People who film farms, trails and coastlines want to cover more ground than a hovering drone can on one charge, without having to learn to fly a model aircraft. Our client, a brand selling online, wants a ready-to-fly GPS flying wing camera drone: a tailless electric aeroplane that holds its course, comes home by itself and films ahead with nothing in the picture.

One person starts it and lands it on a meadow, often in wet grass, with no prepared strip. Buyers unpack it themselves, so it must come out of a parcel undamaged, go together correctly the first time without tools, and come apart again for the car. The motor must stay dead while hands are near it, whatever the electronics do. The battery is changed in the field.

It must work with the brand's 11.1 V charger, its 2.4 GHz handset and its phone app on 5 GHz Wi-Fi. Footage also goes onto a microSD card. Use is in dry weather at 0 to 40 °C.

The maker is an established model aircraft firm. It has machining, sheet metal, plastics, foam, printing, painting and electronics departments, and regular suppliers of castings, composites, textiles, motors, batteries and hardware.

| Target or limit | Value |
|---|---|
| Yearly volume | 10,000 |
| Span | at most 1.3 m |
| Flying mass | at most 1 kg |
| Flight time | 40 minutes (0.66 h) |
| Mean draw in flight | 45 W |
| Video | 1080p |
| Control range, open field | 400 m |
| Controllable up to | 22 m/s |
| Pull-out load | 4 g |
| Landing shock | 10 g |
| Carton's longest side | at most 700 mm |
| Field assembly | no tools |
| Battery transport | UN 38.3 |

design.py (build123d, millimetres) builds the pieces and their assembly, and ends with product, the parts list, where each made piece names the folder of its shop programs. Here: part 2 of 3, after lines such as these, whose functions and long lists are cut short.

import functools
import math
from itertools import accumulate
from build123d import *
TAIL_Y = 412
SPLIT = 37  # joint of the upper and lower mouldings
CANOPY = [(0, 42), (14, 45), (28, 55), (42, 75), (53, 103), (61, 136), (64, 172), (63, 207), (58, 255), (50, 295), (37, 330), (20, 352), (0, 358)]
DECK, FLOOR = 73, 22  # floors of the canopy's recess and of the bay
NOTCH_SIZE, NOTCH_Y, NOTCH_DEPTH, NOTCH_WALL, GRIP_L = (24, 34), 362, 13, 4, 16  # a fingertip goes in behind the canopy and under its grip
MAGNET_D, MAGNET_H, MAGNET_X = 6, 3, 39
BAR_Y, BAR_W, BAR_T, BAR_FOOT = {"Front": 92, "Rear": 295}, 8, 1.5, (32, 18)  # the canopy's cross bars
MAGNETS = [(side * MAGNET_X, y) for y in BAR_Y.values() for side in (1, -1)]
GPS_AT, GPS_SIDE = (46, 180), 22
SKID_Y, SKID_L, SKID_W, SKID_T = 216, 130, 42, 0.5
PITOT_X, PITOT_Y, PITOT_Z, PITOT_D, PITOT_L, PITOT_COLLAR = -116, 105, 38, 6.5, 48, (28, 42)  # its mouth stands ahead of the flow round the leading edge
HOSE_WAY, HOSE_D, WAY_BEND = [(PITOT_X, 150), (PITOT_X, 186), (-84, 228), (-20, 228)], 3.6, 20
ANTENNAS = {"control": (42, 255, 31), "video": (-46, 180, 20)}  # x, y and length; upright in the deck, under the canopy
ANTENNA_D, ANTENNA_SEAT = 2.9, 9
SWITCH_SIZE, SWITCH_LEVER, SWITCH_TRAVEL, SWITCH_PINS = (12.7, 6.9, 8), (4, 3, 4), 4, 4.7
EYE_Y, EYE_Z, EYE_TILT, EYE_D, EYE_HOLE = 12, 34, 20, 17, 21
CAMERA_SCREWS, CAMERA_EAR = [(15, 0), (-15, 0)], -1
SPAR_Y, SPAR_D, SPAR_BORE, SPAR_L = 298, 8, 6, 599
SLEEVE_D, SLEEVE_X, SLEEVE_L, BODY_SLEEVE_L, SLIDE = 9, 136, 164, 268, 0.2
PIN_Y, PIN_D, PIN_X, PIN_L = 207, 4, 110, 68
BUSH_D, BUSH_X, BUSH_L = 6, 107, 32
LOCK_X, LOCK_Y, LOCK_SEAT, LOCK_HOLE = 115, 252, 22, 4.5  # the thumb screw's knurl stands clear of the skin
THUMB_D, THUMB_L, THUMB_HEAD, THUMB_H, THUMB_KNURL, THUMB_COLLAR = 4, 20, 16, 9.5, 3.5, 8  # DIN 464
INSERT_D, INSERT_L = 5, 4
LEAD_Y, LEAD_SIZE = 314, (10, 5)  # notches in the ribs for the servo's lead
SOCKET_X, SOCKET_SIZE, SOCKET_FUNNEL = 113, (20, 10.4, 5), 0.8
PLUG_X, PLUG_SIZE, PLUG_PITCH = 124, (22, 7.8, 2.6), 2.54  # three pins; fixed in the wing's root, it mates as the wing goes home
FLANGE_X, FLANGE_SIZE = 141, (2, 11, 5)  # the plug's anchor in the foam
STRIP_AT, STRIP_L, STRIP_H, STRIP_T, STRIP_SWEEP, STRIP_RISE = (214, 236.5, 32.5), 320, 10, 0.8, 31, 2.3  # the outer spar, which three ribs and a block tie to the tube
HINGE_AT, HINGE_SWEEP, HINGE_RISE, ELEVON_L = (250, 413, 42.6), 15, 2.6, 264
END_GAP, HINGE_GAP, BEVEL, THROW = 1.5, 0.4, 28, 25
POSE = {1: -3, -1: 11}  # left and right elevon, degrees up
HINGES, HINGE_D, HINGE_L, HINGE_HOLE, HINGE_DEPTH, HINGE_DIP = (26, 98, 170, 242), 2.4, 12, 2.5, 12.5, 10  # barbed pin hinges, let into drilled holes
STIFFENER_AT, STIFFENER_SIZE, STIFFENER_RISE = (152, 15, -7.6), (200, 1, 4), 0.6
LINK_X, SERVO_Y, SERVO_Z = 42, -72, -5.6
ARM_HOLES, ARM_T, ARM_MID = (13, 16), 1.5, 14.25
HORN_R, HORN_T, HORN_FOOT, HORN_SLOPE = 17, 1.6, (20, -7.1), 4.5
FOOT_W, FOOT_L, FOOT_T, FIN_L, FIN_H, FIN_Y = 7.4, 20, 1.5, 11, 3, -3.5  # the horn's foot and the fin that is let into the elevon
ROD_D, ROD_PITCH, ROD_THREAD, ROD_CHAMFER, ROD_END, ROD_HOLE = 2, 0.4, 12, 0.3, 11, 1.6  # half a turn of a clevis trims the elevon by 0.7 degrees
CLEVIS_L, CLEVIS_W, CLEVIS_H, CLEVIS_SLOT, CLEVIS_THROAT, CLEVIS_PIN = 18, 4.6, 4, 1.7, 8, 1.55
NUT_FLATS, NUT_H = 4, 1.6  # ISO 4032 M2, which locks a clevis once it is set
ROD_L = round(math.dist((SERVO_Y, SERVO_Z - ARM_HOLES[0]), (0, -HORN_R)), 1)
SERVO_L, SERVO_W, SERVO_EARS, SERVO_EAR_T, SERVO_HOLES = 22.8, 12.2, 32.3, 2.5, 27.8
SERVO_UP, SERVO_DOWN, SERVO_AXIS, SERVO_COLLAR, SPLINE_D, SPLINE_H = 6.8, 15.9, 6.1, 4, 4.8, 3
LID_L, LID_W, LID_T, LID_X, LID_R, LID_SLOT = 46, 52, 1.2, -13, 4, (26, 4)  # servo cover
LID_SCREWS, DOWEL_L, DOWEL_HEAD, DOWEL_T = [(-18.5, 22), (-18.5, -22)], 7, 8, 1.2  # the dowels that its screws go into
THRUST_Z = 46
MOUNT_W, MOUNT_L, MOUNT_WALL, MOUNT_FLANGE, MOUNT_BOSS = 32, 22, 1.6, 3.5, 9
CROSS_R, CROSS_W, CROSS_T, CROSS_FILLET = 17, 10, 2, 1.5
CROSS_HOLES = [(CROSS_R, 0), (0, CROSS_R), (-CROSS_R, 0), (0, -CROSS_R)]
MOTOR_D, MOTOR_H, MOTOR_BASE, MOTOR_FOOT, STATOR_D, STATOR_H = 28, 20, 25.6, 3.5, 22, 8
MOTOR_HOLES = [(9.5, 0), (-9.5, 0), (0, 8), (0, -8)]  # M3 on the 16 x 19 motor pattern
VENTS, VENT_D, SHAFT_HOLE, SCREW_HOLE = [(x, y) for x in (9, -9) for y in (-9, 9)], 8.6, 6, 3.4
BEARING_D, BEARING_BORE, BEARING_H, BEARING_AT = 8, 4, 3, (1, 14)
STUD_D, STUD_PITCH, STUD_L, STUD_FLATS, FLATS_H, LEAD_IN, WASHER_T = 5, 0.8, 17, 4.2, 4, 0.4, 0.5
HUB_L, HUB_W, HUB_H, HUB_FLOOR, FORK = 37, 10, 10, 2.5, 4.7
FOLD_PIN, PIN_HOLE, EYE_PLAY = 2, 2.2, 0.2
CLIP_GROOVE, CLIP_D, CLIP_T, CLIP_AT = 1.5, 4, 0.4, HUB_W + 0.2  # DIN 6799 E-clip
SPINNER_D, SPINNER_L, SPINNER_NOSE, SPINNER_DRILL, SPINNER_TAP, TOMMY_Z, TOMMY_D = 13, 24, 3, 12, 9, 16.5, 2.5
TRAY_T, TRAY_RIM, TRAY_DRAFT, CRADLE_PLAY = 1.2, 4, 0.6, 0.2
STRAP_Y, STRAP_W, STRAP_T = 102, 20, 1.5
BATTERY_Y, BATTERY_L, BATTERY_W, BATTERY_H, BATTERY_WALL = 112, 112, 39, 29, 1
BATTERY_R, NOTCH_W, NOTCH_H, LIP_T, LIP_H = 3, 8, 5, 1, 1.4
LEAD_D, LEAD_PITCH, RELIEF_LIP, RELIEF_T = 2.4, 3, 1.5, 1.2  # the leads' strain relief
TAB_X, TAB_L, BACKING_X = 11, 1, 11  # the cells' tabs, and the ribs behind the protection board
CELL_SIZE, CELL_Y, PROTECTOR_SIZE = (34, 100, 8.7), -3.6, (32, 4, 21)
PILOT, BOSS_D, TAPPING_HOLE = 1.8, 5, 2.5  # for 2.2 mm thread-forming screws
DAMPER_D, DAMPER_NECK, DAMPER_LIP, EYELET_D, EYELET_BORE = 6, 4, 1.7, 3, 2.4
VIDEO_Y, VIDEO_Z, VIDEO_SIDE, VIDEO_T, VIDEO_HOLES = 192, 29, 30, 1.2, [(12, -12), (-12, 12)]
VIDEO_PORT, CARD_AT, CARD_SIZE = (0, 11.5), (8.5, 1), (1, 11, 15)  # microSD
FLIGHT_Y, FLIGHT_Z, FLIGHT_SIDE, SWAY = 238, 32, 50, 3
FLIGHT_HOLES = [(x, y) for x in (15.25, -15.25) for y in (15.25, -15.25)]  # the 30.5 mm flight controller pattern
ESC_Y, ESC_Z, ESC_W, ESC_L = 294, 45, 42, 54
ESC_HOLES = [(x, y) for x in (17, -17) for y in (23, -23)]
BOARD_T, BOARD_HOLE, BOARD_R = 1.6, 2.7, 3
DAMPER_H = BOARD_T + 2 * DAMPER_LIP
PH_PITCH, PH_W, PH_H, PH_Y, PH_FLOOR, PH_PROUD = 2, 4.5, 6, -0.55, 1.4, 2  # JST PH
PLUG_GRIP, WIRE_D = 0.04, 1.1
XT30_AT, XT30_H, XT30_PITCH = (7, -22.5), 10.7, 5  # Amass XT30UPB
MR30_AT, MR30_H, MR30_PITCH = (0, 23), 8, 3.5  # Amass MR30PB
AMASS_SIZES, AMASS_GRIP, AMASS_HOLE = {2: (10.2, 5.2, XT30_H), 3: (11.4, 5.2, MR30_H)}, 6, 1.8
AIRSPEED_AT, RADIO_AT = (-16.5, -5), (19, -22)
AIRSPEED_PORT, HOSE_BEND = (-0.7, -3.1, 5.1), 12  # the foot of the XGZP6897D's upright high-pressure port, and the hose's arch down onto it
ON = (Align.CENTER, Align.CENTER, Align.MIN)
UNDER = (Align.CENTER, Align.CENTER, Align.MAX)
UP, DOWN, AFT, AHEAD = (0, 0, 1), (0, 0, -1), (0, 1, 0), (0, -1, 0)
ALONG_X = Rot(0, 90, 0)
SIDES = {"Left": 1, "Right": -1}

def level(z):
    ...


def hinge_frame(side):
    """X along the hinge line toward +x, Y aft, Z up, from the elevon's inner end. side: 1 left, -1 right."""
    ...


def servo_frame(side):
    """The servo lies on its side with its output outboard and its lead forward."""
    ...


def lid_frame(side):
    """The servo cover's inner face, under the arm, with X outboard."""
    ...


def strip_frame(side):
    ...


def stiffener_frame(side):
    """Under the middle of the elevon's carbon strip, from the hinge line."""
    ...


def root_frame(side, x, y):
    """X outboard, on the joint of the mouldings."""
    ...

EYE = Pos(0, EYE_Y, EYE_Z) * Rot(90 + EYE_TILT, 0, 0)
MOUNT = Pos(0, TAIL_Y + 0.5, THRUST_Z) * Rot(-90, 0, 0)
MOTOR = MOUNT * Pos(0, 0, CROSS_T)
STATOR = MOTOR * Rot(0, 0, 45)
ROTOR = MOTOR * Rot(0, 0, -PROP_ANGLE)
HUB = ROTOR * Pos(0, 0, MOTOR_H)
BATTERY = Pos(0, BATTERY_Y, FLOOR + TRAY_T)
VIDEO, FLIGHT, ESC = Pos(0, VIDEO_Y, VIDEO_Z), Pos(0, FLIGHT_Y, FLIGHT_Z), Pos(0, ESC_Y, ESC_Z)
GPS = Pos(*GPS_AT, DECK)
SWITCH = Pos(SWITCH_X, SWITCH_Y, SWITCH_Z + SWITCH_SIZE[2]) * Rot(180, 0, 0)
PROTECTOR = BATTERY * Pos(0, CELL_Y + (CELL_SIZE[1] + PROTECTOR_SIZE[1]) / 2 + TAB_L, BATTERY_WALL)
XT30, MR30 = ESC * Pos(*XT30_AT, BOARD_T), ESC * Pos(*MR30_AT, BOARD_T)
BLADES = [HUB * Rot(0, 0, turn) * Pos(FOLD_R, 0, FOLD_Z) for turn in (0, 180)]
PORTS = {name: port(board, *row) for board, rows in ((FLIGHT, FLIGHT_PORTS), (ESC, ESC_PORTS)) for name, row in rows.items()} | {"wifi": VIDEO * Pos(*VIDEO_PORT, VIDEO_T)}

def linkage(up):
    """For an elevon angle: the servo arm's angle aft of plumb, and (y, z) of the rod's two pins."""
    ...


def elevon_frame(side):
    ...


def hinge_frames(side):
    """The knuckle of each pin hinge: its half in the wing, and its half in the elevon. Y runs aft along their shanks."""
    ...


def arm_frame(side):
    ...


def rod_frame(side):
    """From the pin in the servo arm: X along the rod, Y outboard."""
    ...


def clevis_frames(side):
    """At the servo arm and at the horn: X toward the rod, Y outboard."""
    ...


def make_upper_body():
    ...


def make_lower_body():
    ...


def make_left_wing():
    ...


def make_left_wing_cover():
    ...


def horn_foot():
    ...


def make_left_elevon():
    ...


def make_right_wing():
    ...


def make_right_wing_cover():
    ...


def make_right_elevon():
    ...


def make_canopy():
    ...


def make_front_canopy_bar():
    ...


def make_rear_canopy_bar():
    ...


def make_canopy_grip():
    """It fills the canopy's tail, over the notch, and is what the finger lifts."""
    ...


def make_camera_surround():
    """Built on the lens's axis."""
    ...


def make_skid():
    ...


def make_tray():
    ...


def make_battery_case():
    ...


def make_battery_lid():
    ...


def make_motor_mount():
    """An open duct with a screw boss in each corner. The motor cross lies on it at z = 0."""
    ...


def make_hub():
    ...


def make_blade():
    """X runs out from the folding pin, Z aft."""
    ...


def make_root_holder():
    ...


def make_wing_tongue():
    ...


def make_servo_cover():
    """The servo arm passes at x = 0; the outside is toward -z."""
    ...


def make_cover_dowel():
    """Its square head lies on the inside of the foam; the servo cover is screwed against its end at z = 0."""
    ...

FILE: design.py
def make_horn():
    """The hinge line is the x axis."""
    foot = Plane(Pos(-LINK_X, 0, 0) * horn_foot())
    corner = lambda y, z: tuple(foot.from_local_coords((0, y, z)))[1:]
    end, fin_front, fin_back = FOOT_L / 2, FIN_Y - FIN_L / 2, FIN_Y + FIN_L / 2
    with BuildPart() as horn:
        with BuildSketch(Plane.YZ):
            Polygon(corner(fin_front, 0), corner(-end, -FOOT_T), corner(-end, -2 * FOOT_T), (-1.2, 4.5 - HORN_R), (-2.2, -HORN_R), (0.6, -HORN_R - 2.1),
                    corner(end, -FOOT_T), corner(end, 0), corner(fin_back, 0), corner(fin_back, FIN_H), corner(fin_front, FIN_H), align=None)
            with Locations((0, -HORN_R)):
                Circle(2.3)
                Circle(ROD_HOLE / 2, mode=Mode.SUBTRACT)
        extrude(amount=HORN_T / 2, both=True)
        with BuildSketch(foot):
            Rectangle(FOOT_W, FOOT_L)
        extrude(amount=-FOOT_T)
    return horn.part


# ---- Metal pieces and boards

def spinner_arc():
    """Radius of the ogive, which leaves the base parallel and meets the nose's ball, and (r, z) where they meet."""
    drop, centre = SPINNER_D / 2 - SPINNER_NOSE, SPINNER_L - SPINNER_NOSE
    swing = (drop ** 2 + centre ** 2) / (2 * drop)
    return swing + SPINNER_NOSE, (SPINNER_NOSE * (swing - drop) / swing, centre + SPINNER_NOSE * centre / swing)


def make_spinner_nut():
    radius, meet = spinner_arc()
    drill = (STUD_D - STUD_PITCH) / 2
    with BuildPart() as nut:
        with BuildSketch(Plane.XZ):
            with BuildLine():
                RadiusArc((SPINNER_D / 2, 0), meet, -radius)
                RadiusArc(meet, (0, SPINNER_L), -SPINNER_NOSE)
                Polyline((0, SPINNER_L), (0, SPINNER_DRILL + drill / math.tan(math.radians(59))), (drill, SPINNER_DRILL), (drill, SPINNER_TAP),
                         (STUD_D / 2, SPINNER_TAP), (STUD_D / 2, LEAD_IN), (STUD_D / 2 + LEAD_IN, 0), (SPINNER_D / 2, 0))
            make_face()
        revolve(axis=Axis.Z)
        with Locations((0, 0, TOMMY_Z)):
            Cylinder(TOMMY_D / 2, SPINNER_D, rotation=(0, 90, 0), mode=Mode.SUBTRACT)
    return nut.part


def make_motor_cross():
    with BuildPart() as cross:
        with BuildSketch() as plan:
            with PolarLocations(0, 2, angular_range=180):
                SlotCenterToCenter(2 * CROSS_R, CROSS_W)
            fillet(plan.vertices().sort_by_distance((0, 0, 0))[:4], CROSS_FILLET)
            Circle(SHAFT_HOLE / 2, mode=Mode.SUBTRACT)
            with Locations(*MOTOR_HOLES):
                Circle(SCREW_HOLE / 2, mode=Mode.SUBTRACT)
            with Locations(*CROSS_HOLES):
                Circle(TAPPING_HOLE / 2, mode=Mode.SUBTRACT)
        extrude(amount=CROSS_T)
    return cross.part


def make_pushrod():
    """Threaded at both ends; X runs from the pin in the servo arm."""
    with BuildPart() as rod:
        with BuildSketch(Plane.YZ.offset(ROD_END)):
            Circle(ROD_D / 2)
        extrude(amount=ROD_L - 2 * ROD_END)
        chamfer(rod.edges().filter_by(GeomType.CIRCLE), ROD_CHAMFER)
    return rod.part


def bare_board(width, length, holes, thickness=BOARD_T, hole_d=BOARD_HOLE):
    with BuildPart() as board:
        with BuildSketch():
            RectangleRounded(width, length, BOARD_R)
            with Locations(*holes):
                Circle(hole_d / 2, mode=Mode.SUBTRACT)
        extrude(amount=thickness)
    return board.part


def make_flight_board():
    return bare_board(FLIGHT_SIDE, FLIGHT_SIDE, FLIGHT_HOLES, hole_d=DAMPER_NECK)


def make_speed_controller():
    with BuildPart() as board:
        add(bare_board(ESC_W, ESC_L, ESC_HOLES))
        with Locations(XT30_AT), GridLocations(XT30_PITCH, 1, 2, 1):
            Hole(AMASS_HOLE / 2)
        with Locations(MR30_AT), GridLocations(MR30_PITCH, 1, 3, 1):
            Hole(AMASS_HOLE / 2)
    return board.part


# ---- Bought units

def make_tube(outer, inner, length, lead_in=0):
    with BuildPart() as tube:
        Cylinder(outer / 2, length, align=ON)
        if lead_in:
            chamfer(tube.edges().filter_by(GeomType.CIRCLE), lead_in)
        if inner:
            Cylinder(inner / 2, length, align=ON, mode=Mode.SUBTRACT)
    return tube.part


def make_block(x, y, z):
    with BuildPart() as block:
        Box(x, y, z, align=ON)
    return block.part


def make_screw(d, length, head, high):
    with BuildPart() as screw:
        Cylinder(head / 2, high, align=ON)
        fillet(screw.edges().sort_by(Axis.Z)[-1], high * 0.5)
        Cylinder(d / 2, length, align=UNDER)
        with Locations((0, 0, high)), PolarLocations(0, 2, angular_range=180):
            Box(head * 0.5, head * 0.12, high, mode=Mode.SUBTRACT)
    return screw.part


def make_hinge_pin():
    with BuildPart() as pin:
        Cylinder(FOLD_PIN / 2, CLIP_AT + 1.3, align=ON)
        chamfer(pin.edges().sort_by(Axis.Z)[-1], 0.2)
        Cylinder(CLIP_D / 2, 1, align=UNDER)
        with Locations((0, 0, CLIP_AT)):
            Cylinder(FOLD_PIN, CLIP_T + 0.05, align=ON, mode=Mode.SUBTRACT)
            Cylinder(CLIP_GROOVE / 2, CLIP_T + 0.05, align=ON)
    return pin.part


def make_e_clip():
    with BuildPart() as clip:
        with BuildSketch():
            Circle(CLIP_D / 2)
            Circle(CLIP_GROOVE / 2, mode=Mode.SUBTRACT)
            Rectangle(CLIP_D, 0.85 * CLIP_GROOVE, align=(Align.MIN, Align.CENTER), mode=Mode.SUBTRACT)
        extrude(amount=CLIP_T)
    return clip.part


def make_damper():
    """The board's underside is at z = 0."""
    with BuildPart() as damper:
        with Locations((0, 0, -DAMPER_LIP), (0, 0, BOARD_T)):
            Cylinder(DAMPER_D / 2, DAMPER_LIP, align=ON)
        Cylinder(DAMPER_NECK / 2, BOARD_T, align=ON)
        Cylinder(EYELET_D / 2, 2 * DAMPER_H, mode=Mode.SUBTRACT)
    return damper.part


def make_insert():
    with BuildPart() as insert:
        Cylinder(INSERT_D / 2, INSERT_L, align=UNDER)
        Hole(THUMB_D / 2)
    return insert.part


def make_thumb_screw():
    with BuildPart() as screw:
        with Locations((0, 0, THUMB_H - THUMB_KNURL)):
            Cylinder(THUMB_HEAD / 2, THUMB_KNURL, align=ON)
            with PolarLocations(THUMB_HEAD / 2, 30):
                Box(0.6, 0.6, 2 * THUMB_H, rotation=(0, 0, 45), mode=Mode.SUBTRACT)
        Cylinder(THUMB_COLLAR / 2, THUMB_H - THUMB_KNURL, align=ON)
        Cylinder(THUMB_D / 2, THUMB_L, align=UNDER)
    return screw.part


def make_motor_base():
    with BuildPart() as base:
        with BuildSketch():
            Circle(MOTOR_BASE / 2)
            with Locations(*VENTS):
                Circle(VENT_D / 2, mode=Mode.SUBTRACT)
            with Locations(*MOTOR_HOLES):
                Circle(1.5, mode=Mode.SUBTRACT)
        extrude(amount=MOTOR_FOOT)
        Cylinder(BEARING_D / 2 + 1, BEARING_AT[1] + BEARING_H, align=ON)
        Cylinder(BEARING_D / 2 - 0.7, 2 * MOTOR_H, mode=Mode.SUBTRACT)
        Cylinder(BEARING_D / 2, BEARING_AT[0] + BEARING_H, align=ON, mode=Mode.SUBTRACT)
        with Locations((0, 0, BEARING_AT[1])):
            Cylinder(BEARING_D / 2, BEARING_H, align=ON, mode=Mode.SUBTRACT)
    return base.part


def make_motor_stator():
    with BuildPart() as stator:
        with Locations((0, 0, (MOTOR_FOOT + MOTOR_H - 2.5) / 2)):
            Cylinder(STATOR_D / 2, STATOR_H)
            Cylinder(STATOR_D / 2 - 1, STATOR_H + 4)  # the coils
            Cylinder(BEARING_D / 2 + 1, MOTOR_H, mode=Mode.SUBTRACT)
            with PolarLocations(STATOR_D * 0.44, 12):
                Box(STATOR_D * 0.28, 0.9, MOTOR_H, mode=Mode.SUBTRACT)
    return stator.part


def make_motor_bell():
    with BuildPart() as bell:
        with BuildSketch(level(MOTOR_FOOT + 0.5)):
            Circle(MOTOR_D / 2)
            Circle(MOTOR_D / 2 - 1.1, mode=Mode.SUBTRACT)
            with PolarLocations(STATOR_D / 2 + 1.25, 14):
                Rectangle(1.9, 4)  # magnets
        extrude(amount=MOTOR_H - MOTOR_FOOT - 3)
        with BuildSketch(level(MOTOR_H - 2.5)):
            Circle(MOTOR_D / 2)
            with PolarLocations(8.8, 6, 30):
                RectangleRounded(4.4, 4.8, 0.9, mode=Mode.SUBTRACT)
        extrude(amount=1.5)
        with Locations((0, 0, MOTOR_H)):
            Cylinder(5.5, 2.5, align=UNDER)
            Cylinder(BEARING_BORE / 2 - 0.02, MOTOR_H - 0.2, align=UNDER)
            Cylinder(STUD_D / 2, STUD_L, align=ON)
        with Locations(*[(side * (STUD_FLATS / 2 + 1), 0, MOTOR_H) for side in (1, -1)]):
            Box(2, STUD_D, STUD_L, align=ON, mode=Mode.SUBTRACT)
        with Locations((0, 0, 0.2)):
            Cylinder(3, 0.6, align=ON)  # circlip
    return bell.part


def make_servo_case():
    middle = SERVO_AXIS - SERVO_L / 2
    with BuildPart() as case:
        with BuildSketch(level(-SERVO_DOWN)):
            with Locations((middle, 0)):
                RectangleRounded(SERVO_L, SERVO_W, 0.6)
        extrude(amount=SERVO_UP + SERVO_DOWN)
        with BuildSketch():
            with Locations((middle, 0)):
                RectangleRounded(SERVO_EARS, SERVO_W, 1)
                with GridLocations(SERVO_HOLES, 1, 2, 1):
                    Circle(1, mode=Mode.SUBTRACT)
        extrude(amount=SERVO_EAR_T)
        with BuildSketch(level(SERVO_UP)):
            Circle(5.8)
            with Locations((-6.6, 0)):
                Circle(2.8)
        extrude(amount=SERVO_COLLAR)
        with Locations((0, 0, SERVO_UP + SERVO_COLLAR)):
            Hole(SPLINE_D / 2 + 0.05, 6)
    return case.part


def make_servo_output():
    with BuildPart() as output:
        with Locations((0, 0, SERVO_UP + SERVO_COLLAR + SPLINE_H)):
            Cylinder(SPLINE_D / 2, SPLINE_H + 6, align=UNDER)
            with PolarLocations(SPLINE_D / 2, 21):
                Box(0.5, 0.3, SPLINE_H - 0.4, align=UNDER, mode=Mode.SUBTRACT)
    return output.part


def make_servo_arm():
    low, top = SERVO_UP + SERVO_COLLAR + 0.5, ARM_MID + ARM_T / 2
    with BuildPart() as arm:
        with BuildSketch(level(top)):
            Polygon((0, -2.6), (ARM_HOLES[1], -1.8), (ARM_HOLES[1], 1.8), (0, 2.6), align=None)
            with Locations((ARM_HOLES[1], 0)):
                Circle(1.8)
            with Locations(*[(r, 0) for r in ARM_HOLES]):
                Circle(ROD_HOLE / 2, mode=Mode.SUBTRACT)
        extrude(amount=-ARM_T)
        with Locations((0, 0, low)):
            Cylinder(SPLINE_D / 2 + 1.2, top - low, align=ON)
            Cylinder(SPLINE_D / 2 + 0.02, SPLINE_H - 0.5, align=ON, mode=Mode.SUBTRACT)
        with Locations((0, 0, top)):
            Cylinder(1.8, 1, align=ON)  # its screw
    return arm.part


def hinge_shank(way):
    """The barbed shank of a pin hinge, along +y (way = 1) or -y from its knuckle."""
    r = HINGE_D / 2
    barbs = [point for y in range(4, HINGE_L - 1, 2) for point in ((r, y), (r, y + 0.8), (r - 0.3, y + 1.9))]
    with BuildPart() as shank:
        with BuildSketch():
            Polygon(*[(x, way * y) for x, y in ((0, r + 0.3), (r, r + 0.3), *barbs, (0, HINGE_L))][::way], align=None)
        revolve(axis=Axis.Y)
    return shank.part


def make_hinge_fork():
    shank = hinge_shank(-1)
    with BuildPart() as fork:
        Sphere(HINGE_D / 2 - 0.05)
        Cylinder(HINGE_D / 2 - 0.1, HINGE_D, rotation=(90, 0, 0), align=ON)
        Box(0.9, HINGE_D + 0.4, 2 * HINGE_D, mode=Mode.SUBTRACT)
        Cylinder(0.4, 1.2, rotation=(0, 90, 0))  # its pin
        add(shank)
    return fork.part


def make_hinge_tongue():
    shank = hinge_shank(1)
    with BuildPart() as tongue:
        with BuildSketch(Plane.YZ):
            Circle(HINGE_D / 2 - 0.2)
            Rectangle(HINGE_D, HINGE_D - 0.6, align=(Align.MIN, Align.CENTER))
            Circle(0.42, mode=Mode.SUBTRACT)
        extrude(amount=0.4, both=True)
        add(shank)
    return tongue.part


def make_clevis():
    """Its pin lies on the y axis, and the rod is screwed in from +x."""
    with BuildPart() as clevis:
        with BuildSketch(Plane.XZ):
            with Locations(((CLEVIS_THROAT + 1) / 2, 0)):
                SlotCenterToCenter(CLEVIS_THROAT + 1, CLEVIS_H)
            Circle(CLEVIS_PIN / 2 - 0.01, mode=Mode.SUBTRACT)
        extrude(amount=CLEVIS_W / 2, both=True)
        with BuildSketch(Plane.YZ.offset(CLEVIS_THROAT)):
            Circle(CLEVIS_H / 2 - 0.1)
        extrude(amount=CLEVIS_L - CLEVIS_THROAT)
        Box(2 * CLEVIS_THROAT, CLEVIS_SLOT, 2 * CLEVIS_H, mode=Mode.SUBTRACT)
        with BuildSketch(Plane.YZ.offset(CLEVIS_THROAT)):
            Circle(ROD_D / 2)
        extrude(amount=CLEVIS_L, mode=Mode.SUBTRACT)
    return clevis.part


def make_clevis_pin():
    with BuildPart() as pin:
        Cylinder(CLEVIS_PIN / 2, CLEVIS_W + 0.4, align=UNDER)
        chamfer(pin.edges().sort_by(Axis.Z)[0], 0.3)
        Cylinder(1.5, 0.6, align=ON)
    return pin.part


def make_rod_nut():
    with BuildPart() as nut:
        with BuildSketch():
            RegularPolygon(NUT_FLATS / 2, 6, major_radius=False)
            Circle(ROD_D / 2, mode=Mode.SUBTRACT)
        extrude(amount=NUT_H)
    return nut.part


def make_servo_socket():
    mouth = PLUG_SIZE[1] + 0.2, PLUG_SIZE[2] - PLUG_GRIP
    with BuildPart() as socket:
        Box(*SOCKET_SIZE, align=(Align.MIN, Align.CENTER, Align.CENTER))
        with BuildSketch(Plane.YZ.offset(PLUG_X - SOCKET_X - 0.5)):
            Rectangle(*mouth)
        extrude(amount=SOCKET_SIZE[0], mode=Mode.SUBTRACT)
        with BuildSketch(Plane.YZ.offset(SOCKET_SIZE[0] - 2 * SOCKET_FUNNEL)):
            Rectangle(*mouth)
        with BuildSketch(Plane.YZ.offset(SOCKET_SIZE[0])):
            Rectangle(*(size + 2 * SOCKET_FUNNEL for size in mouth))
        loft(mode=Mode.SUBTRACT)
    return socket.part


def make_servo_plug():
    with BuildPart() as plug:
        Box(*PLUG_SIZE, align=(Align.MIN, Align.CENTER, Align.CENTER))
        chamfer(plug.faces().sort_by(Axis.X)[0].edges(), 0.5)
        with Locations((FLANGE_X - PLUG_X, 0, 0)):
            Box(*FLANGE_SIZE, align=(Align.MIN, Align.CENTER, Align.CENTER))
    return plug.part


def make_switch_body():
    """The lever is on top and slides along x."""
    with BuildPart() as body:
        Box(*SWITCH_SIZE, align=ON)
        with Locations((0, 0, SWITCH_SIZE[2])):
            Box(SWITCH_LEVER[0] + SWITCH_TRAVEL + 0.2, SWITCH_LEVER[1] + 0.2, 2, mode=Mode.SUBTRACT)
        with GridLocations(SWITCH_PINS, 1, 3, 1):
            Box(1.2, 0.4, 3.2, align=UNDER)
    return body.part


def make_switch_lever():
    """In its safe position."""
    with BuildPart() as lever:
        with Locations((-SWITCH_TRAVEL / 2, 0, SWITCH_SIZE[2] - 0.95)):
            Box(*SWITCH_LEVER[:2], SWITCH_LEVER[2] + 0.95, align=ON)
    return lever.part


def make_strap():
    """Closed round the battery and the tray's floor, with a free tail on top. The battery's seat is at z = 0."""
    high = TRAY_T + BATTERY_H + BATTERY_WALL
    with BuildPart() as strap:
        with BuildSketch(Plane.XZ):
            with Locations((0, high / 2 - TRAY_T)):
                RectangleRounded(BATTERY_W + 2 * STRAP_T, high + 2 * STRAP_T, STRAP_T)
                Rectangle(BATTERY_W, high, mode=Mode.SUBTRACT)
            with Locations((0, high - TRAY_T + STRAP_T)):
                Rectangle(BATTERY_W - 2 * STRAP_T, STRAP_T, align=(Align.CENTER, Align.MIN))
        extrude(amount=STRAP_W / 2, both=True)
    return strap.part


def make_protection_board():
    """With the six tabs by which the cells reach it from -y."""
    with BuildPart() as board:
        Box(*PROTECTOR_SIZE, align=ON)
        with Locations(*[(side * TAB_X, -PROTECTOR_SIZE[1] / 2, 2.5 + k * CELL_SIZE[2]) for side in (1, -1) for k in range(3)]):
            Box(6, TAB_L, 0.3, align=(Align.CENTER, Align.MAX, Align.CENTER))
    return board.part


def make_strain_relief():
    """Its groove takes the case's wall at y = 0, and the lid shuts on its top at z = 0."""
    with BuildPart() as relief:
        Box(NOTCH_W, BATTERY_WALL + 0.2, NOTCH_H, align=UNDER)
        with GridLocations(1, BATTERY_WALL + 0.2 + RELIEF_T, 1, 2):
            Box(NOTCH_W + 2 * RELIEF_LIP, RELIEF_T, NOTCH_H + RELIEF_LIP, align=UNDER)
        with Locations(*[(side * LEAD_PITCH / 2, 0, -NOTCH_H / 2) for side in (1, -1)]):
            Cylinder(LEAD_D / 2, 10, rotation=(90, 0, 0), mode=Mode.SUBTRACT)
    return relief.part


def make_ph_socket(pins):
    with BuildPart() as socket:
        with Locations((0, PH_Y, 0)):
            Box(PH_PITCH * (pins + 1), PH_W, PH_H, align=ON)
        with Locations((0, PH_Y, PH_FLOOR)):
            Box(PH_PITCH * (pins + 1) - 1, PH_W - 1, PH_H, align=ON, mode=Mode.SUBTRACT)
            Box(2, 3, PH_H, align=(Align.CENTER, Align.MIN, Align.MIN), mode=Mode.SUBTRACT)  # keyway
    return socket.part


def make_ph_plug(pins):
    with BuildPart() as plug:
        with Locations((0, PH_Y, PH_FLOOR)):
            Box(PH_PITCH * (pins + 1) - 1 + PLUG_GRIP, PH_W - 1 + PLUG_GRIP, PH_H - PH_FLOOR, align=ON)
            Box(1.8, PH_W / 2, PH_H - PH_FLOOR, align=(Align.CENTER, Align.MIN, Align.MIN))
        with Locations((0, PH_Y, PH_H)):
            Box(PH_PITCH * (pins + 1), PH_W, PH_PROUD, align=ON)
    return plug.part


def amass_plan(poles, inset, z=0):
    length, width, _ = AMASS_SIZES[poles]
    with BuildSketch(level(z)) as plan:
        Rectangle(length - 2 * inset, width - 2 * inset)
        chamfer(plan.vertices().group_by(Axis.X)[0], 1.4 - 0.6 * inset)  # keyed
    return plan.sketch


def make_amass_socket(poles):
    high = AMASS_SIZES[poles][2]
    with BuildPart() as socket:
        extrude(amass_plan(poles, 0), amount=high)
        extrude(amass_plan(poles, 0.6, high), amount=-AMASS_GRIP, mode=Mode.SUBTRACT)
    return socket.part


def make_amass_plug(poles):
    high = AMASS_SIZES[poles][2]
    with BuildPart() as plug:
        extrude(amass_plan(poles, 0, high), amount=AMASS_GRIP)
        extrude(amass_plan(poles, 0.6 - PLUG_GRIP / 2, high), amount=-AMASS_GRIP)
    return plug.part


def make_camera():
    with BuildPart() as camera:
        Sphere(EYE_D / 2)
        split(bisect_by=level(EYE_D / 2 - 1.4), keep=Keep.BOTTOM)
        with Locations((0, 0, EYE_D / 2 - 1.4)):
            Hole(3.8, 1.2)
        with Locations((0, 0, CAMERA_EAR)):
            Box(35.6, 5.6, 5, align=UNDER)
        with Locations((0, 0, CAMERA_EAR - 4)):
            Box(20, 16, 9, align=UNDER)
        with Locations(*[(x, y, CAMERA_EAR) for x, y in CAMERA_SCREWS]):
            Hole(1, 5)
    return camera.part


def make_lens():
    with BuildPart() as lens:
        Cylinder(3.8, 1.4, align=ON)
        fillet(lens.edges().sort_by(Axis.Z)[-1], 0.5)
    return lens.part


def make_video_board():
    with BuildPart() as board:
        add(bare_board(VIDEO_SIDE, VIDEO_SIDE, VIDEO_HOLES, VIDEO_T))
        with Locations((-6, -3.5, VIDEO_T)):
            Box(14, 14, 2.4, align=ON)  # shield over processor and radio
        with Locations((0, -13, VIDEO_T)):
            Box(12, 3, 2, align=ON)  # socket of the camera's lead
        with Locations((*CARD_AT, VIDEO_T)):
            Box(CARD_SIZE[0] + 2, CARD_SIZE[1] + 2.4, CARD_SIZE[2] - 2, align=ON)  # upright microSD slot
        with Locations((*CARD_AT, VIDEO_T + 1)):
            Box(CARD_SIZE[0] - PLUG_GRIP, CARD_SIZE[1] + 0.2, CARD_SIZE[2], align=ON, mode=Mode.SUBTRACT)
    return board.part


def make_gps():
    with BuildPart() as gps:
        with BuildSketch():
            RectangleRounded(GPS_SIDE, GPS_SIDE, 1)
        extrude(amount=3.5)
        with BuildSketch(level(3.5)):
            RectangleRounded(18, 18, 2)  # ceramic patch
        extrude(amount=4)
    return gps.part


def make_pitot():
    with BuildPart() as pitot:
        Cylinder(1.3, PITOT_L, align=ON)
        with Locations((0, 0, PITOT_COLLAR[0])):
            Cylinder(PITOT_D / 2, PITOT_COLLAR[1] - PITOT_COLLAR[0], align=ON)
        Cylinder(0.8, PITOT_L, align=ON, mode=Mode.SUBTRACT)
    return pitot.part


# ---- Words for the product's description

def at(frame, x=0, y=0, z=0):
    return [round(v, 3) for v in (frame * Pos(x, y, z)).position]


def way(frame, x=0, y=0, z=0):
    return [round(v, 5) for v in Vector((frame * Pos(x, y, z)).position - frame.position).normalized()]


def made(name, material, finish, **more):
    return {name: {"folder": name.lower().replace(" ", "_"), "material": material, "finish": finish, **more}}


def foam(*names):
    return {name: made(name, "foam", "#4a4b4a plastic")[name] for name in names}


def bought(name, sold_as, material, finish, grams, **more):
    return {name: {"bought": sold_as, "material": material, "finish": finish, "grams": grams, **more}}


def thread(male, d, pitch, x, y, z0, z1):
    return {"male": male, "d": d, "pitch": pitch, "from": [x, y, z0], "to": [x, y, z1]}


def rod_thread(male, x0, x1):
    return {"male": male, "d": ROD_D, "pitch": ROD_PITCH, "from": [x0, 0, 0], "to": [x1, 0, 0]}


def copies(name, count):
    return [f"{name}-{k + 1}" for k in range(count)]


def put(names, source=(0, 0, 1), travel=40):
    return {"put": [names] if isinstance(names, str) else names, "from": list(source), "travel": travel}


def group(name, first, *steps):
    return {"group": name, "steps": [{"put": [first] if isinstance(first, str) else first}, *steps]}


def cable(d, finish, *points):
    """Each point is (x, y, z), with the cable's heading after it where that is not along its neighbours."""
    spots = [Vector(*p[:3]) for p in points]
    heading = lambda k: Vector(*points[k][3:]) if len(points[k]) > 3 else spots[min(k + 1, len(spots) - 1)] - spots[max(k - 1, 0)]
    return {"d": d, "finish": finish, "through": [["frame", [round(v, 2) for v in p], [round(v, 3) for v in heading(k).normalized()]] for k, p in enumerate(spots)]}


def plug_top(name, heading):
    return (*at(PORTS[name], 0, PH_Y, PH_H + PH_PROUD), *heading)


def along(plan):
    """Points and headings along one of the channels in the body's joint."""
    path = Wire(FilletPolyline(*[(x, y, SPLIT) for x, y in plan], radius=WAY_BEND).edges())
    return [(*(path @ (k / 8)), *(path % (k / 8))) for k in range(9)]


def loom(count, pitch, across, *points, end=WIRE_D, colours=("red", "black", "white", "yellow", "green", "blue")):
    """Wires side by side: `pitch` apart along `across` where they leave their plug, close together on the way, and `end` apart where they arrive."""
    row, headings = Vector(across), [Vector(*point[3:]) for point in points]
    rows = [row * pitch]
    for before, after in zip(headings, headings[1:]):
        if before.cross(after).length:
            row = row.rotate(Axis((0, 0, 0), before.cross(after)), before.get_angle(after))
        rows.append(row * WIRE_D)
    rows[-1] = row * end
    return [cable(WIRE_D, f"{colour} rubber", *((*(Vector(*point[:3]) + row * (k - (count - 1) / 2)), *point[3:]) for point, row in zip(points, rows)))
            for k, colour in enumerate(colours[:count])]


def phase_wire(k):
    """From the motor's plug through the mount, over the cross and in at a vent to the coils. k: -1, 0 or 1 from right to left."""
    x, top = 2.1 * k, THRUST_Z + STATOR_D / 2
    plug = at(MR30, MR30_PITCH * k, 0, MR30_H + AMASS_GRIP)
    low = DECK - NOTCH_DEPTH - NOTCH_WALL - 4
    return cable(2, "black rubber", (*plug, *UP), (0.8 * plug[0], plug[1] + 7, plug[2] + 6.5, *AFT), (x, plug[1] + 17, low + 7, 0, 1, -1.5), (x, plug[1] + 29, low, *AFT),
                 (x, TAIL_Y - MOUNT_L - 8, low, *AFT), (x, TAIL_Y - 8, top, *AFT), (x, MOTOR.position.Y, top, *AFT), (x, MOTOR.position.Y + MOTOR_FOOT + 1, top - 1.2, *AFT))


def pitot_hose():
    """From the pitot tube along the body's joint, then up, over and straight down onto the airspeed sensor's port."""
    x, y, z = at(FLIGHT * Pos(*AIRSPEED_AT, BOARD_T), *AIRSPEED_PORT)
    r, run_y = HOSE_BEND, HOSE_WAY[-1][1]
    return cable(HOSE_D, "clear", (PITOT_X, PITOT_Y + PITOT_L, PITOT_Z, *AFT), *along(HOSE_WAY)[1:-2], (x - 3 * r, run_y, SPLIT, 1, 0, 0), (x - 2 * r, run_y, SPLIT + r, *UP),
                 (x - r, (run_y + y) / 2, SPLIT + 2 * r, 2 * r, y - run_y, 0), (x, y, SPLIT + r, *DOWN), (x, y, z, *DOWN))

def servo_leads(side):
    """The wing's lead lies in the notches of its ribs and ends in the plug that is fixed in its root."""
    name, inward, outward, colours = "left" if side > 0 else "right", (-side, 0, 0), (side, 0, 0), ("white", "red", "black")
    return [
        *loom(3, WIRE_D, way(servo_frame(side), z=1), (*at(servo_frame(side), SERVO_AXIS, 0, 4 - SERVO_DOWN), *way(servo_frame(side), 1)), (side * 288, 329, 43, *AHEAD),
              (side * 278, LEAD_Y + 1, 43, *inward), (side * 260, LEAD_Y, SPLIT, *inward), (side * (PLUG_X + PLUG_SIZE[0]), LEAD_Y, SPLIT, *inward), end=PLUG_PITCH, colours=colours),
        *loom(3, PH_PITCH, (0, side, 0), plug_top(name, UP), (side * 24.5, 258, 49, *AFT), (side * 24.5, 298, 46, *AFT), (side * 23.5, 309, 40, 0, 1, -1),
              (side * 29, LEAD_Y, SPLIT, *outward), (side * SOCKET_X, LEAD_Y, SPLIT, *outward), colours=colours),
    ]


def wing_steps(name, side, k):
    """The servo, its lead and its plug are laid in the open cover, which then closes the wing."""
    frame, out = hinge_frame(side), (side, 0, 0)
    below, behind = way(frame, z=-1), way(frame, y=1)
    pair = lambda piece: [f"{piece}-{2 * k - 1}", f"{piece}-{2 * k}"]
    return [
        group(f"{name} tongue", f"Wing tongue-{k}", put(f"Insert-{k}", DOWN, 8)),
        group(f"{name} servo", [f"Servo case-{k}", f"Servo output-{k}", f"Servo arm-{k}"]),
        group(f"{name} elevon", f"{name} elevon-1", put([f"Horn-{k}", f"Elevon strip-{k}"], way(elevon_frame(side), 0, 0.04, -1), 20),
              *[put([f"Hinge tongue-{n}", f"Hinge fork-{n}"], way(hinge_frames(side)[0][1], y=-1), 15) for n in hinge_numbers(k)]),
        group(f"{name} rod", f"Pushrod-{k}", *[put(copy, way(place, -1), 12) for piece in ("Rod nut", "Clevis") for copy, place in zip(pair(piece), clevis_frames(side))]),
        group(f"{name} cover", f"{name} wing cover-1", put(pair("Cover dowel"), way(frame, z=1), 15), put(f"@{name} servo", way(frame, z=1)), put(f"Servo plug-{k}", UP, 15)),
        group(f"{name} wing", f"{name} wing-1",
              put([f"Wing strip-{k}", f"Spar sleeve-{k}", f"Root pin-{k}"], DOWN), put(f"@{name} tongue", DOWN), put(f"@{name} cover", DOWN),
              put(f"Servo cover-{k}", below), put(pair("Cover screw"), below, 15), put(f"@{name} elevon", behind, 70),
              put(f"@{name} rod", below, 20), put(pair("Clevis pin"), way(frame, side), 8)),
        put(f"@{name} wing", out, 190), put(f"Thumb screw-{k}", DOWN, 25),
    ]


def hinge_numbers(k):
    return range((k - 1) * len(HINGES) + 1, k * len(HINGES) + 1)


def elevon_joints(name, side):
    low, axis = name.lower(), way(hinge_frame(side), 1)
    swing = [round(linkage(up)[0] - linkage(POSE[side])[0], 1) for up in (-THROW, THROW)]
    return [
        {"name": f"{low} servo", "type": "hinge", "on": "frame", "moves": f"{low} arm", "at": at(servo_frame(side), z=SERVO_UP + SERVO_COLLAR - 2), "axis": axis, "range": swing},
        {"name": f"{low} rod", "type": "hinge", "on": f"{low} arm", "moves": f"{low} rod", "at": at(rod_frame(side)), "axis": axis},
        {"name": f"{low} elevon", "type": "hinge", "on": "frame", "moves": f"{low} elevon", "at": at(hinge_frame(side), side * ELEVON_L / 2), "axis": axis,
         "range": [-THROW - POSE[side], THROW - POSE[side]]},
    ]


def flying(left, right, turns, seconds):
    servo = lambda side, up: round(linkage(up)[0] - linkage(POSE[side])[0], 1)
    return {"move": {"left servo": servo(1, left), "right servo": servo(-1, right), "propeller": 360 * turns}, "seconds": seconds, "steady": True}


MOTOR_SOLD = "brushless outrunner motor 2208, 28 x 20, 1400 KV, 15 A, shaft M5 with flats"
SERVO_SOLD = "hobby servo, micro, 13 g, metal gears, 5 V 0.7 A, 0.18 N m, with single arm"
HINGE_SOLD = "barbed nylon pin hinge 2.4 x 24"
SWITCH_SOLD = "slide switch SPDT with detents, 0.5 A 50 V, 12.7 x 6.9, 4 mm travel"
CAMERA_SOLD = "camera module 1080p, 2 megapixels, ball housing 17, 3.3 V 0.3 W"

if __name__ == "__main__":
    sides = SIDES.values()
    horn, pushrod, blade, holder, tongue, servo_cover = make_horn(), make_pushrod(), make_blade(), make_root_holder(), make_wing_tongue(), make_servo_cover()
    servo_case, servo_output, servo_arm, servo_socket, servo_plug = make_servo_case(), make_servo_output(), make_servo_arm(), make_servo_socket(), make_servo_plug()
    sleeve, pin, bush = make_tube(SLEEVE_D, SPAR_D + SLIDE, SLEEVE_L), make_tube(PIN_D, 0, PIN_L, 0.6), make_tube(BUSH_D, PIN_D + SLIDE, BUSH_L)
    magnet, bearing = make_tube(MAGNET_D, 0, MAGNET_H, 0.15), make_tube(BEARING_D, BEARING_BORE, BEARING_H)
    damper, eyelet, dowel = make_damper(), make_tube(EYELET_D, EYELET_BORE, DAMPER_H), make_cover_dowel()
    hinge_pin, clip, insert = make_hinge_pin(), make_e_clip(), make_insert()
    hinge_fork, hinge_tongue, clevis, clevis_pin, rod_nut = make_hinge_fork(), make_hinge_tongue(), make_clevis(), make_clevis_pin(), make_rod_nut()
    pin_frames = [place * Rot(90, 0, 0) * Pos(0, 0, -HUB_W / 2) for place in BLADES]
    strip, cell, thumb_screw = make_block(STRIP_L, STRIP_T, STRIP_H), make_block(*CELL_SIZE), make_thumb_screw()
    motor_screw, camera_screw = make_screw(3, 5, 5.6, 2.4), make_screw(2, 6, 4, 1.6)
    short_screw, long_screw = make_screw(2.2, 6.5, 4.2, 1.8), make_screw(2.2, 9.5, 4.2, 1.8)
    antennas = {name: Pos(x, y, DECK - ANTENNA_SEAT) * make_tube(ANTENNA_D, 0, length, 0.4) for name, (x, y, length) in ANTENNAS.items()}
    stiffener = make_block(*STIFFENER_SIZE)
    sockets, plugs = {n: make_ph_socket(n) for n in range(2, 7)}, {n: make_ph_plug(n) for n in range(2, 7)}
    assembly = Compound(children=[
        Location() * make_upper_body(),  # Upper body-1
        Location() * make_lower_body(),  # Lower body-1
        Location() * make_canopy(),  # Canopy-1
        Pos(0, BAR_Y["Front"], DECK) * make_front_canopy_bar(),  # Front canopy bar-1
        Pos(0, BAR_Y["Rear"], DECK) * make_rear_canopy_bar(),  # Rear canopy bar-1
        Pos(0, CANOPY[-1][1] - GRIP_L, DECK) * make_canopy_grip(),  # Canopy grip-1
        Pos(0, SKID_Y, 0) * make_skid(),  # Skid-1
        Location() * make_left_wing(),  # Left wing-1
        Location() * make_right_wing(),  # Right wing-1
        Location() * make_left_wing_cover(),  # Left wing cover-1
        Location() * make_right_wing_cover(),  # Right wing cover-1
        elevon_frame(1) * make_left_elevon(),  # Left elevon-1
        elevon_frame(-1) * make_right_elevon(),  # Right elevon-1
        *[fixed * hinge_fork for s in sides for fixed, _ in hinge_frames(s)],  # Hinge fork
        *[moving * hinge_tongue for s in sides for _, moving in hinge_frames(s)],  # Hinge tongue
        *[elevon_frame(s) * Pos(s * LINK_X, 0, 0) * horn for s in sides],  # Horn
        *[elevon_frame(s) * stiffener_frame(s) * stiffener for s in sides],  # Elevon strip
        *[rod_frame(s) * pushrod for s in sides],  # Pushrod
        *[place * clevis for s in sides for place in clevis_frames(s)],  # Clevis
        *[place * Pos(0, CLEVIS_W / 2, 0) * Rot(-90, 0, 0) * clevis_pin for s in sides for place in clevis_frames(s)],  # Clevis pin
        *[place * Pos(CLEVIS_L, 0, 0) * ALONG_X * Rot(0, 0, 90) * rod_nut for s in sides for place in clevis_frames(s)],  # Rod nut
        *[servo_frame(s) * servo_case for s in sides],  # Servo case
        *[arm_frame(s) * servo_output for s in sides],  # Servo output
        *[arm_frame(s) * servo_arm for s in sides],  # Servo arm
        *[lid_frame(s) * servo_cover for s in sides],  # Servo cover
        *[lid_frame(s) * Pos(x, y) * dowel for s in sides for x, y in LID_SCREWS],  # Cover dowel
        *[lid_frame(s) * Pos(x, y, -LID_T) * Rot(180, 0, 0) * short_screw for s in sides for x, y in LID_SCREWS],  # Cover screw
        *[root_frame(s, PLUG_X, LEAD_Y) * servo_plug for s in sides],  # Servo plug
        *[root_frame(s, SOCKET_X, LEAD_Y) * servo_socket for s in sides],  # Servo socket
        Pos(-SPAR_L / 2, SPAR_Y, SPLIT) * ALONG_X * make_tube(SPAR_D, SPAR_BORE, SPAR_L, 0.5),  # Spar-1
        Pos(-BODY_SLEEVE_L / 2, SPAR_Y, SPLIT) * ALONG_X * make_tube(SLEEVE_D, SPAR_D + SLIDE, BODY_SLEEVE_L),  # Body sleeve-1
        *[root_frame(s, SLEEVE_X, SPAR_Y) * ALONG_X * sleeve for s in sides],  # Spar sleeve
        *[root_frame(s, PIN_X, PIN_Y) * ALONG_X * pin for s in sides],  # Root pin
        *[root_frame(s, BUSH_X, PIN_Y) * ALONG_X * bush for s in sides],  # Pin sleeve
        *[strip_frame(s) * Pos(STRIP_L / 2, 0, 0) * strip for s in sides],  # Wing strip
        *[root_frame(s, LOCK_X, LOCK_Y) * holder for s in sides],  # Root holder
        *[root_frame(s, LOCK_X, LOCK_Y) * tongue for s in sides],  # Wing tongue
        *[root_frame(s, LOCK_X, LOCK_Y) * Pos(0, 0, INSERT_L) * insert for s in sides],  # Insert
        *[Pos(s * LOCK_X, LOCK_Y, LOCK_SEAT) * Rot(180, 0, 0) * thumb_screw for s in sides],  # Thumb screw
        MOUNT * make_motor_mount(),  # Motor mount-1
        STATOR * Pos(0, 0, -CROSS_T) * make_motor_cross(),  # Motor cross-1
        *[STATOR * Pos(x, y) * long_screw for x, y in CROSS_HOLES],  # Cross screw
        STATOR * make_motor_base(),  # Motor base-1
        STATOR * make_motor_stator(),  # Motor stator-1
        *[STATOR * Pos(0, 0, z) * bearing for z in BEARING_AT],  # Motor bearing
        ROTOR * make_motor_bell(),  # Motor bell-1
        *[STATOR * Pos(x, y, -CROSS_T) * Rot(180, 0, 0) * motor_screw for x, y in MOTOR_HOLES],  # Motor screw
        HUB * make_hub(),  # Hub-1
        *[place * blade for place in BLADES],  # Blade
        *[place * hinge_pin for place in pin_frames],  # Blade pin
        *[place * Pos(0, 0, CLIP_AT) * clip for place in pin_frames],  # Pin clip
        HUB * Pos(0, 0, HUB_H) * make_tube(10, 5.3, WASHER_T),  # Wave washer-1
        HUB * Pos(0, 0, HUB_H + WASHER_T) * make_spinner_nut(),  # Spinner nut-1
        EYE * make_camera_surround(),  # Camera surround-1
        EYE * make_camera(),  # Camera-1
        EYE * Pos(0, 0, EYE_D / 2 - 2.6) * make_lens(),  # Lens-1
        *[EYE * Pos(x, y, CAMERA_EAR + 1.6) * camera_screw for x, y in CAMERA_SCREWS],  # Camera screw
        Pos(PITOT_X, PITOT_Y, PITOT_Z) * Rot(-90, 0, 0) * make_pitot(),  # Pitot tube-1
        Pos(0, 0, FLOOR) * make_tray(),  # Tray-1
        BATTERY * make_battery_case(),  # Battery case-1
        BATTERY * Pos(0, 0, BATTERY_H) * make_battery_lid(),  # Battery lid-1
        *[BATTERY * Pos(0, CELL_Y, BATTERY_WALL + k * CELL_SIZE[2]) * cell for k in range(3)],  # Cell
        PROTECTOR * make_protection_board(),  # Protection board-1
        PROTECTOR * Pos(0, -(PROTECTOR_SIZE[1] + TAB_L) / 2, 0) * make_block(15, TAB_L, PROTECTOR_SIZE[2]),  # Cell insulator-1
        BATTERY * Pos(0, (BATTERY_L - BATTERY_WALL) / 2 - 0.05, BATTERY_H) * make_strain_relief(),  # Strain relief-1
        Pos(0, STRAP_Y, FLOOR + TRAY_T) * make_strap(),  # Battery strap-1
        SWITCH * make_switch_body(),  # Arming switch-1
        SWITCH * make_switch_lever(),  # Arming lever-1
        VIDEO * make_video_board(),  # Video board-1
        VIDEO * Pos(*CARD_AT, VIDEO_T + 1) * make_block(*CARD_SIZE),  # Memory card-1
        FLIGHT * make_flight_board(),  # Flight board-1
        ESC * make_speed_controller(),  # Speed controller-1
        GPS * make_gps(),  # GPS receiver-1
        antennas["control"],  # Antenna-1
        antennas["video"],  # Video antenna-1
        *[FLIGHT * Pos(x, y) * damper for x, y in FLIGHT_HOLES],  # Damper
        *[FLIGHT * Pos(x, y, -DAMPER_LIP) * eyelet for x, y in FLIGHT_HOLES],  # Damper sleeve
        *[FLIGHT * Pos(x, y, BOARD_T + DAMPER_LIP) * long_screw for x, y in FLIGHT_HOLES],  # Flight board screw
        *[ESC * Pos(x, y, BOARD_T) * short_screw for x, y in ESC_HOLES],  # Board screw
        *[VIDEO * Pos(x, y, VIDEO_T) * short_screw for x, y in VIDEO_HOLES],  # Board screw
        XT30 * make_amass_socket(2),  # Battery socket-1
        XT30 * make_amass_plug(2),  # Battery plug-1
        MR30 * make_amass_socket(3),  # Motor socket-1
        MR30 * make_amass_plug(3),  # Motor plug-1
        PORTS["arming"] * sockets[2],  # Socket 2-pin-1
        PORTS["arming"] * plugs[2],  # Plug 2-pin-1
        *[PORTS[name] * sockets[3] for name in ("left", "right")],  # Socket 3-pin
        *[PORTS[name] * plugs[3] for name in ("left", "right")],  # Plug 3-pin
        *[PORTS[name] * sockets[4] for name in ("video", "wifi")],  # Socket 4-pin
        *[PORTS[name] * plugs[4] for name in ("video", "wifi")],  # Plug 4-pin
        *[PORTS[name] * sockets[5] for name in ("esc", "link")],  # Socket 5-pin
        *[PORTS[name] * plugs[5] for name in ("esc", "link")],  # Plug 5-pin
        PORTS["gps"] * sockets[6],  # Socket 6-pin-1
        PORTS["gps"] * plugs[6],  # Plug 6-pin-1
        *[Pos(x, y, DECK - MAGNET_H) * magnet for x, y in MAGNETS],  # Magnet
        *[Pos(x, y, DECK) * magnet for x, y in MAGNETS],  # Magnet
    ])

    product = {
        "name": "GPS flying wing camera drone",
        "yearly": 10000,
        "balances": True,
        "pieces": {
            **foam("Upper body", "Lower body", "Left wing", "Right wing", "Left wing cover", "Right wing cover", "Left elevon", "Right elevon"),
            **made("Canopy", "ABS", "#c9ccd4 paint"),  # mica paint, which lets the GPS signal through
            **made("Front canopy bar", "ABS", "light grey plastic"), **made("Rear canopy bar", "ABS", "light grey plastic"), **made("Canopy grip", "ABS", "light grey plastic"),
            **made("Camera surround", "ASA", "#85868a plastic"),
            **made("Skid", "PVC", "black plastic"),
            **made("Tray", "ABS", "black plastic"),
            **made("Battery case", "PC-ABS V0", "dark grey plastic"), **made("Battery lid", "PC-ABS V0", "dark grey plastic"),
            **made("Motor mount", "PA6-GF30", "black plastic"), **made("Motor cross", "aluminium 5052-H32", "black anodised"),
            **made("Hub", "PA6-GF30", "black plastic"), **made("Blade", "PA6-GF30", "black plastic"),
            **made("Spinner nut", "aluminium 6061-T6", "black anodised", threads=[thread(False, STUD_D, STUD_PITCH, 0, 0, 0, SPINNER_TAP)]),
            **made("Root holder", "ABS", "black plastic"), **made("Wing tongue", "ABS", "black plastic"),
            **made("Servo cover", "ASA", "black plastic"), **made("Cover dowel", "ABS", "black plastic"), **made("Horn", "PA6", "black plastic"),
            **made("Pushrod", "stainless steel 304", "stainless steel", threads=[rod_thread(True, x, x + ROD_THREAD) for x in (ROD_END, ROD_L - ROD_END - ROD_THREAD)]),
            **made("Flight board", "FR4", "green"), **made("Speed controller", "FR4", "green"),
            **bought("Hinge fork", HINGE_SOLD, "PA6", "black plastic", 0.05), **bought("Hinge tongue", HINGE_SOLD, "PA6", "black plastic", 0.05),
            **bought("Clevis", "nylon clevis M2, 20 long", "PA6", "black plastic", 0.22, threads=[rod_thread(False, CLEVIS_THROAT, CLEVIS_L)]),
            **bought("Clevis pin", "snap-in pin 1.55 x 5 for a nylon clevis", "acetal (POM)", "black plastic", 0.02),
            **bought("Servo case", SERVO_SOLD, "PA6-GF30", "black plastic", 11.9),
            **bought("Servo output", SERVO_SOLD, "brass", "brass", 0.7),
            **bought("Servo arm", SERVO_SOLD, "acetal (POM)", "black plastic", 0.4),
            **bought("Servo plug", "blind-mating wing plug with flange, 3 pins, 2.54 mm, 3 A", "PBT-GF30", "black plastic", 0.8),
            **bought("Servo socket", "blind-mating wing socket with funnel, 3 pins, 2.54 mm, 3 A", "PBT-GF30", "black plastic", 0.8),
            **bought("Spar", "pultruded carbon tube 8 x 6", "carbon fibre", "black plastic", 20.3),
            **bought("Spar sleeve", "glass-fibre tube 9 x 8.2, 164 long", "glass fibre", "black plastic", 3.2),
            **bought("Body sleeve", "glass-fibre tube 9 x 8.2, 268 long", "glass fibre", "black plastic", 5.2),
            **bought("Root pin", "pultruded carbon rod 4", "carbon fibre", "black plastic", 1.3),
            **bought("Pin sleeve", "glass-fibre tube 6 x 4.2", "glass fibre", "black plastic", 0.8),
            **bought("Wing strip", "pultruded carbon strip 10 x 0.8", "carbon fibre", "black plastic", 4),
            **bought("Elevon strip", "pultruded carbon strip 4 x 1", "carbon fibre", "black plastic", 1.2),
            **bought("Thumb screw", "knurled nylon thumb screw M4 x 20, with collar, head 16 x 9.5", "PA6", "black plastic", 1.4, threads=[thread(True, THUMB_D, 0.7, 0, 0, 0, -THUMB_L)]),
            **bought("Motor base", MOTOR_SOLD, "aluminium 7075", "black anodised", 4.7, threads=[thread(False, 3, 0.5, x, y, 0, MOTOR_FOOT) for x, y in MOTOR_HOLES]),
            **bought("Motor stator", MOTOR_SOLD, "copper on silicon steel", "copper", 16),
            **bought("Motor bearing", MOTOR_SOLD, "bearing steel", "steel", 0.6),
            **bought("Motor bell", MOTOR_SOLD, "aluminium and steel", "black anodised", 18, threads=[thread(True, STUD_D, STUD_PITCH, 0, 0, MOTOR_H + FLATS_H, MOTOR_H + STUD_L)]),
            **bought("Blade pin", "headed hinge pin 2 x 11.5, hardened, grooved for an E-clip", "stainless steel 420", "stainless steel", 0.37),
            **bought("Camera", CAMERA_SOLD, "ABS", "#6f7074 plastic", 7, threads=[thread(False, 2, 0.4, x, y, CAMERA_EAR, CAMERA_EAR - 5) for x, y in CAMERA_SCREWS]),
            **bought("Lens", CAMERA_SOLD, "glass", "black plastic", 0.2),
            **bought("Pitot tube", "pitot tube 2.6 x 48 with mounting collar", "brass", "blackened steel", 2.4),
            **bought("Cell", "lithium polymer pouch cell 8734100, 3.7 V, 2700 mAh, 10 C", "lithium polymer", "aluminium", 62),
            **bought("Protection board", "3S lithium protection and balance board, 11.1 V 20 A, with fuse and thermistor, charged through its output", "FR4", "green", 5),
            **bought("Cell insulator", "insulating foam tape 15 x 1, flame-retardant", "foam", "black rubber", 0.05),
            **bought("Strain relief", "strain relief moulded on a pair of 2.4 mm leads", "TPE", "black rubber", 0.2),
            **bought("Battery strap", "hook-and-loop strap 20 x 200, with a grippy lining", "fabric", "black fabric", 2),
            **bought("Arming switch", SWITCH_SOLD, "zinc steel", "zinc steel", 1.54), **bought("Arming lever", SWITCH_SOLD, "acetal (POM)", "black plastic", 0.3),
            **bought("Video board", "5 GHz Wi-Fi video module with microSD slot, 5 V 2 W", "FR4", "blue plastic", 7),
            **bought("Memory card", "microSD card 32 GB", "ABS", "black plastic", 0.3),
            **bought("GPS receiver", "GPS receiver with compass and 18 mm patch, 5 V 0.2 W", "ceramic on FR4", "#c8b48c plastic", 9),
            **bought("Antenna", "2.4 GHz sleeve antenna on a coaxial lead with U.FL plug", "brass", "brass", 0.8),
            **bought("Video antenna", "5 GHz sleeve antenna on a coaxial lead with U.FL plug", "brass", "brass", 0.6),
            **bought("Damper", "silicone damping grommet 6 x 5.6 for a 4 mm hole", "silicone", "blue rubber", 0.1),  # its screw squeezes it by a tenth, down to the sleeve
            **bought("Damper sleeve", "brass spacer sleeve 3 x 2.4 x 5", "brass", "brass", 0.1),
            **bought("Battery socket", "XT30UPB-M board connector, 15 A", "PA6", "yellow plastic", 0.8),
            **bought("Battery plug", "XT30U-F cable connector, 15 A", "PA6", "yellow plastic", 0.9),
            **bought("Motor socket", "MR30PB-FB board connector, 3 poles, 15 A", "PA6", "yellow plastic", 0.9),
            **bought("Motor plug", "MR30-M cable connector, 3 poles, 15 A", "PA6", "yellow plastic", 1),
            **{k: v for n in sockets for k, v in (bought(f"Socket {n}-pin", f"JST PH socket B{n}B-PH-K, 2 A", "PA6", "white plastic", n / 20)
                                                  | bought(f"Plug {n}-pin", f"JST PH plug PHR-{n}, 2 A", "PA6", "white plastic", n / 20)).items()},
            "Insert": {"bought": "INSERT M4x4"},
            "Rod nut": {"bought": "ISO4032 M2"},
            "Magnet": {"bought": "MAGNET 6x3"},
            "Motor screw": {"bought": "ISO7045 M3x5"},  # set with thread locker
            "Cross screw": {"bought": "TAPPING 2.2x9.5", "finish": "blackened steel"},
            "Cover screw": {"bought": "TAPPING 2.2x6.5", "finish": "blackened steel"},
            "Pin clip": {"bought": "DIN6799 1.5"},
            "Wave washer": {"bought": "DIN137 M5", "finish": "blackened steel"},
            "Camera screw": {"bought": "ISO7045 M2x6", "finish": "blackened steel"},
            "Board screw": {"bought": "TAPPING 2.2x6.5"},
            "Flight board screw": {"bought": "TAPPING 2.2x9.5"},
        },
        "bodies": {
            "frame": ["Lower body-1"],
            "rotor": ["Motor bell-1", "Hub-1", "Wave washer-1", "Spinner nut-1", *copies("Blade pin", 2), *copies("Pin clip", 2)],
            "blade 1": ["Blade-1"], "blade 2": ["Blade-2"],
            **{f"{name.lower()} {link}": pieces for k, name in enumerate(SIDES, 1) for link, pieces in (
                ("arm", [f"Servo output-{k}", f"Servo arm-{k}"]),
                ("rod", [f"Pushrod-{k}", *(f"{piece}-{n}" for piece in ("Clevis", "Clevis pin", "Rod nut") for n in (2 * k - 1, 2 * k))]),
                ("elevon", [f"{name} elevon-1", f"Horn-{k}", f"Elevon strip-{k}", *(f"Hinge tongue-{n}" for n in hinge_numbers(k))]))},
            "lever": ["Arming lever-1"],
        },
        "joins": [
            *[[piece, "Lower body-1", "glue"] for piece in ("Upper body-1", "Skid-1", "Tray-1", "Body sleeve-1", "Motor mount-1", "Pitot tube-1", "Arming switch-1",
                                                            *copies("Root holder", 2), *copies("Pin sleeve", 2), *copies("Servo socket", 2))],
            *[[piece, "Upper body-1", "glue"] for piece in ("Body sleeve-1", "Motor mount-1", "Camera surround-1", "Pitot tube-1", "GPS receiver-1", "Antenna-1", "Video antenna-1", *copies("Magnet", 4))],
            *[[piece, "Canopy-1", "glue"] for piece in ("Front canopy bar-1", "Rear canopy bar-1", "Canopy grip-1")], ["Body sleeve-1", "Tray-1", "glue"],
            *[join for k, end in enumerate(("Front", "Front", "Rear", "Rear"), 1) for join in ([f"Magnet-{k + 4}", f"{end} canopy bar-1", "glue"], [f"Magnet-{k + 4}", f"Magnet-{k}", "magnet"])],
            *[join for k, name in enumerate(SIDES, 1) for join in (
                *([f"{piece}-{k}", f"{name} wing-1", "glue"] for piece in ("Wing strip", "Spar sleeve", "Root pin", "Wing tongue")),
                *([f"{piece}-{k}", f"{name} wing cover-1", "glue"] for piece in ("Wing strip", "Spar sleeve", "Servo case", "Servo plug")),
                *([f"Cover dowel-{n}", f"{name} wing cover-1", "glue"] for n in (2 * k - 1, 2 * k)),
                *([f"Hinge {half}-{n}", f"{name} {piece}-1", "glue"] for n in hinge_numbers(k) for half, piece in (("fork", "wing"), ("tongue", "elevon"))),
                [f"{name} wing cover-1", f"{name} wing-1", "glue"], [f"Horn-{k}", f"{name} elevon-1", "glue"], [f"Elevon strip-{k}", f"{name} elevon-1", "glue"],
                [f"Servo plug-{k}", f"Servo socket-{k}", "press"], [f"Pin clip-{k}", f"Blade pin-{k}", "clamp"])],
            *[[pin, clevis, "press"] for pin, clevis in zip(copies("Clevis pin", 4), copies("Clevis", 4))],  # a barb snaps into the far cheek
            *[[f"Insert-{k}", f"Wing tongue-{k}", "press"] for k in (1, 2)],  # knurled and melted in
            ["Battery lid-1", "Battery case-1", "weld"], ["Battery strap-1", "Battery lid-1", "tie"], ["Cell-1", "Battery case-1", "glue"], ["Cell-2", "Cell-1", "glue"], ["Cell-3", "Cell-2", "glue"],
            ["Protection board-1", "Cell-1", "solder"],  # the tabs of all three cells are soldered to it, in series
            ["Protection board-1", "Battery case-1", "glue"], ["Cell insulator-1", "Protection board-1", "glue"],
            ["Memory card-1", "Video board-1", "press"],  # a push-push slot latches it
            *[[socket, "Flight board-1", "solder"] for socket in ("Socket 3-pin-1", "Socket 3-pin-2", "Socket 4-pin-1", "Socket 5-pin-1", "Socket 6-pin-1")],
            *[[socket, "Speed controller-1", "solder"] for socket in ("Socket 2-pin-1", "Socket 5-pin-2", "Battery socket-1", "Motor socket-1")], ["Socket 4-pin-2", "Video board-1", "solder"],
            ["Battery plug-1", "Battery socket-1", "press"], ["Motor plug-1", "Motor socket-1", "press"],
            *[[f"Plug {n}-pin-{k}", f"Socket {n}-pin-{k}", "press"] for n in sockets for k in ((1,) if n in (2, 6) else (1, 2))],
        ],
        "joints": [
            {"name": "propeller", "type": "hinge", "on": "frame", "moves": "rotor", "at": at(MOTOR, z=MOTOR_H / 2), "axis": AFT},
            *[{"name": f"fold {k}", "type": "hinge", "on": "rotor", "moves": f"blade {k}", "at": at(place), "axis": way(place, y=-1), "range": [0, 90], "holds_by": "load"} for k, place in enumerate(BLADES, 1)],
            *[joint for name, side in SIDES.items() for joint in elevon_joints(name, side)],
            {"name": "arming", "type": "slide", "on": "frame", "moves": "lever", "at": at(SWITCH, z=SWITCH_SIZE[2] / 2), "axis": way(SWITCH, 1), "range": [0, SWITCH_TRAVEL],
             "holds_by": ["Arming lever-1", "Arming switch-1"]},
        ],
        "stops": [{"joint": f"fold {k}", "at": angle, "between": [f"Blade-{k}", "Hub-1"]} for k in (1, 2) for angle in (0, 90)],
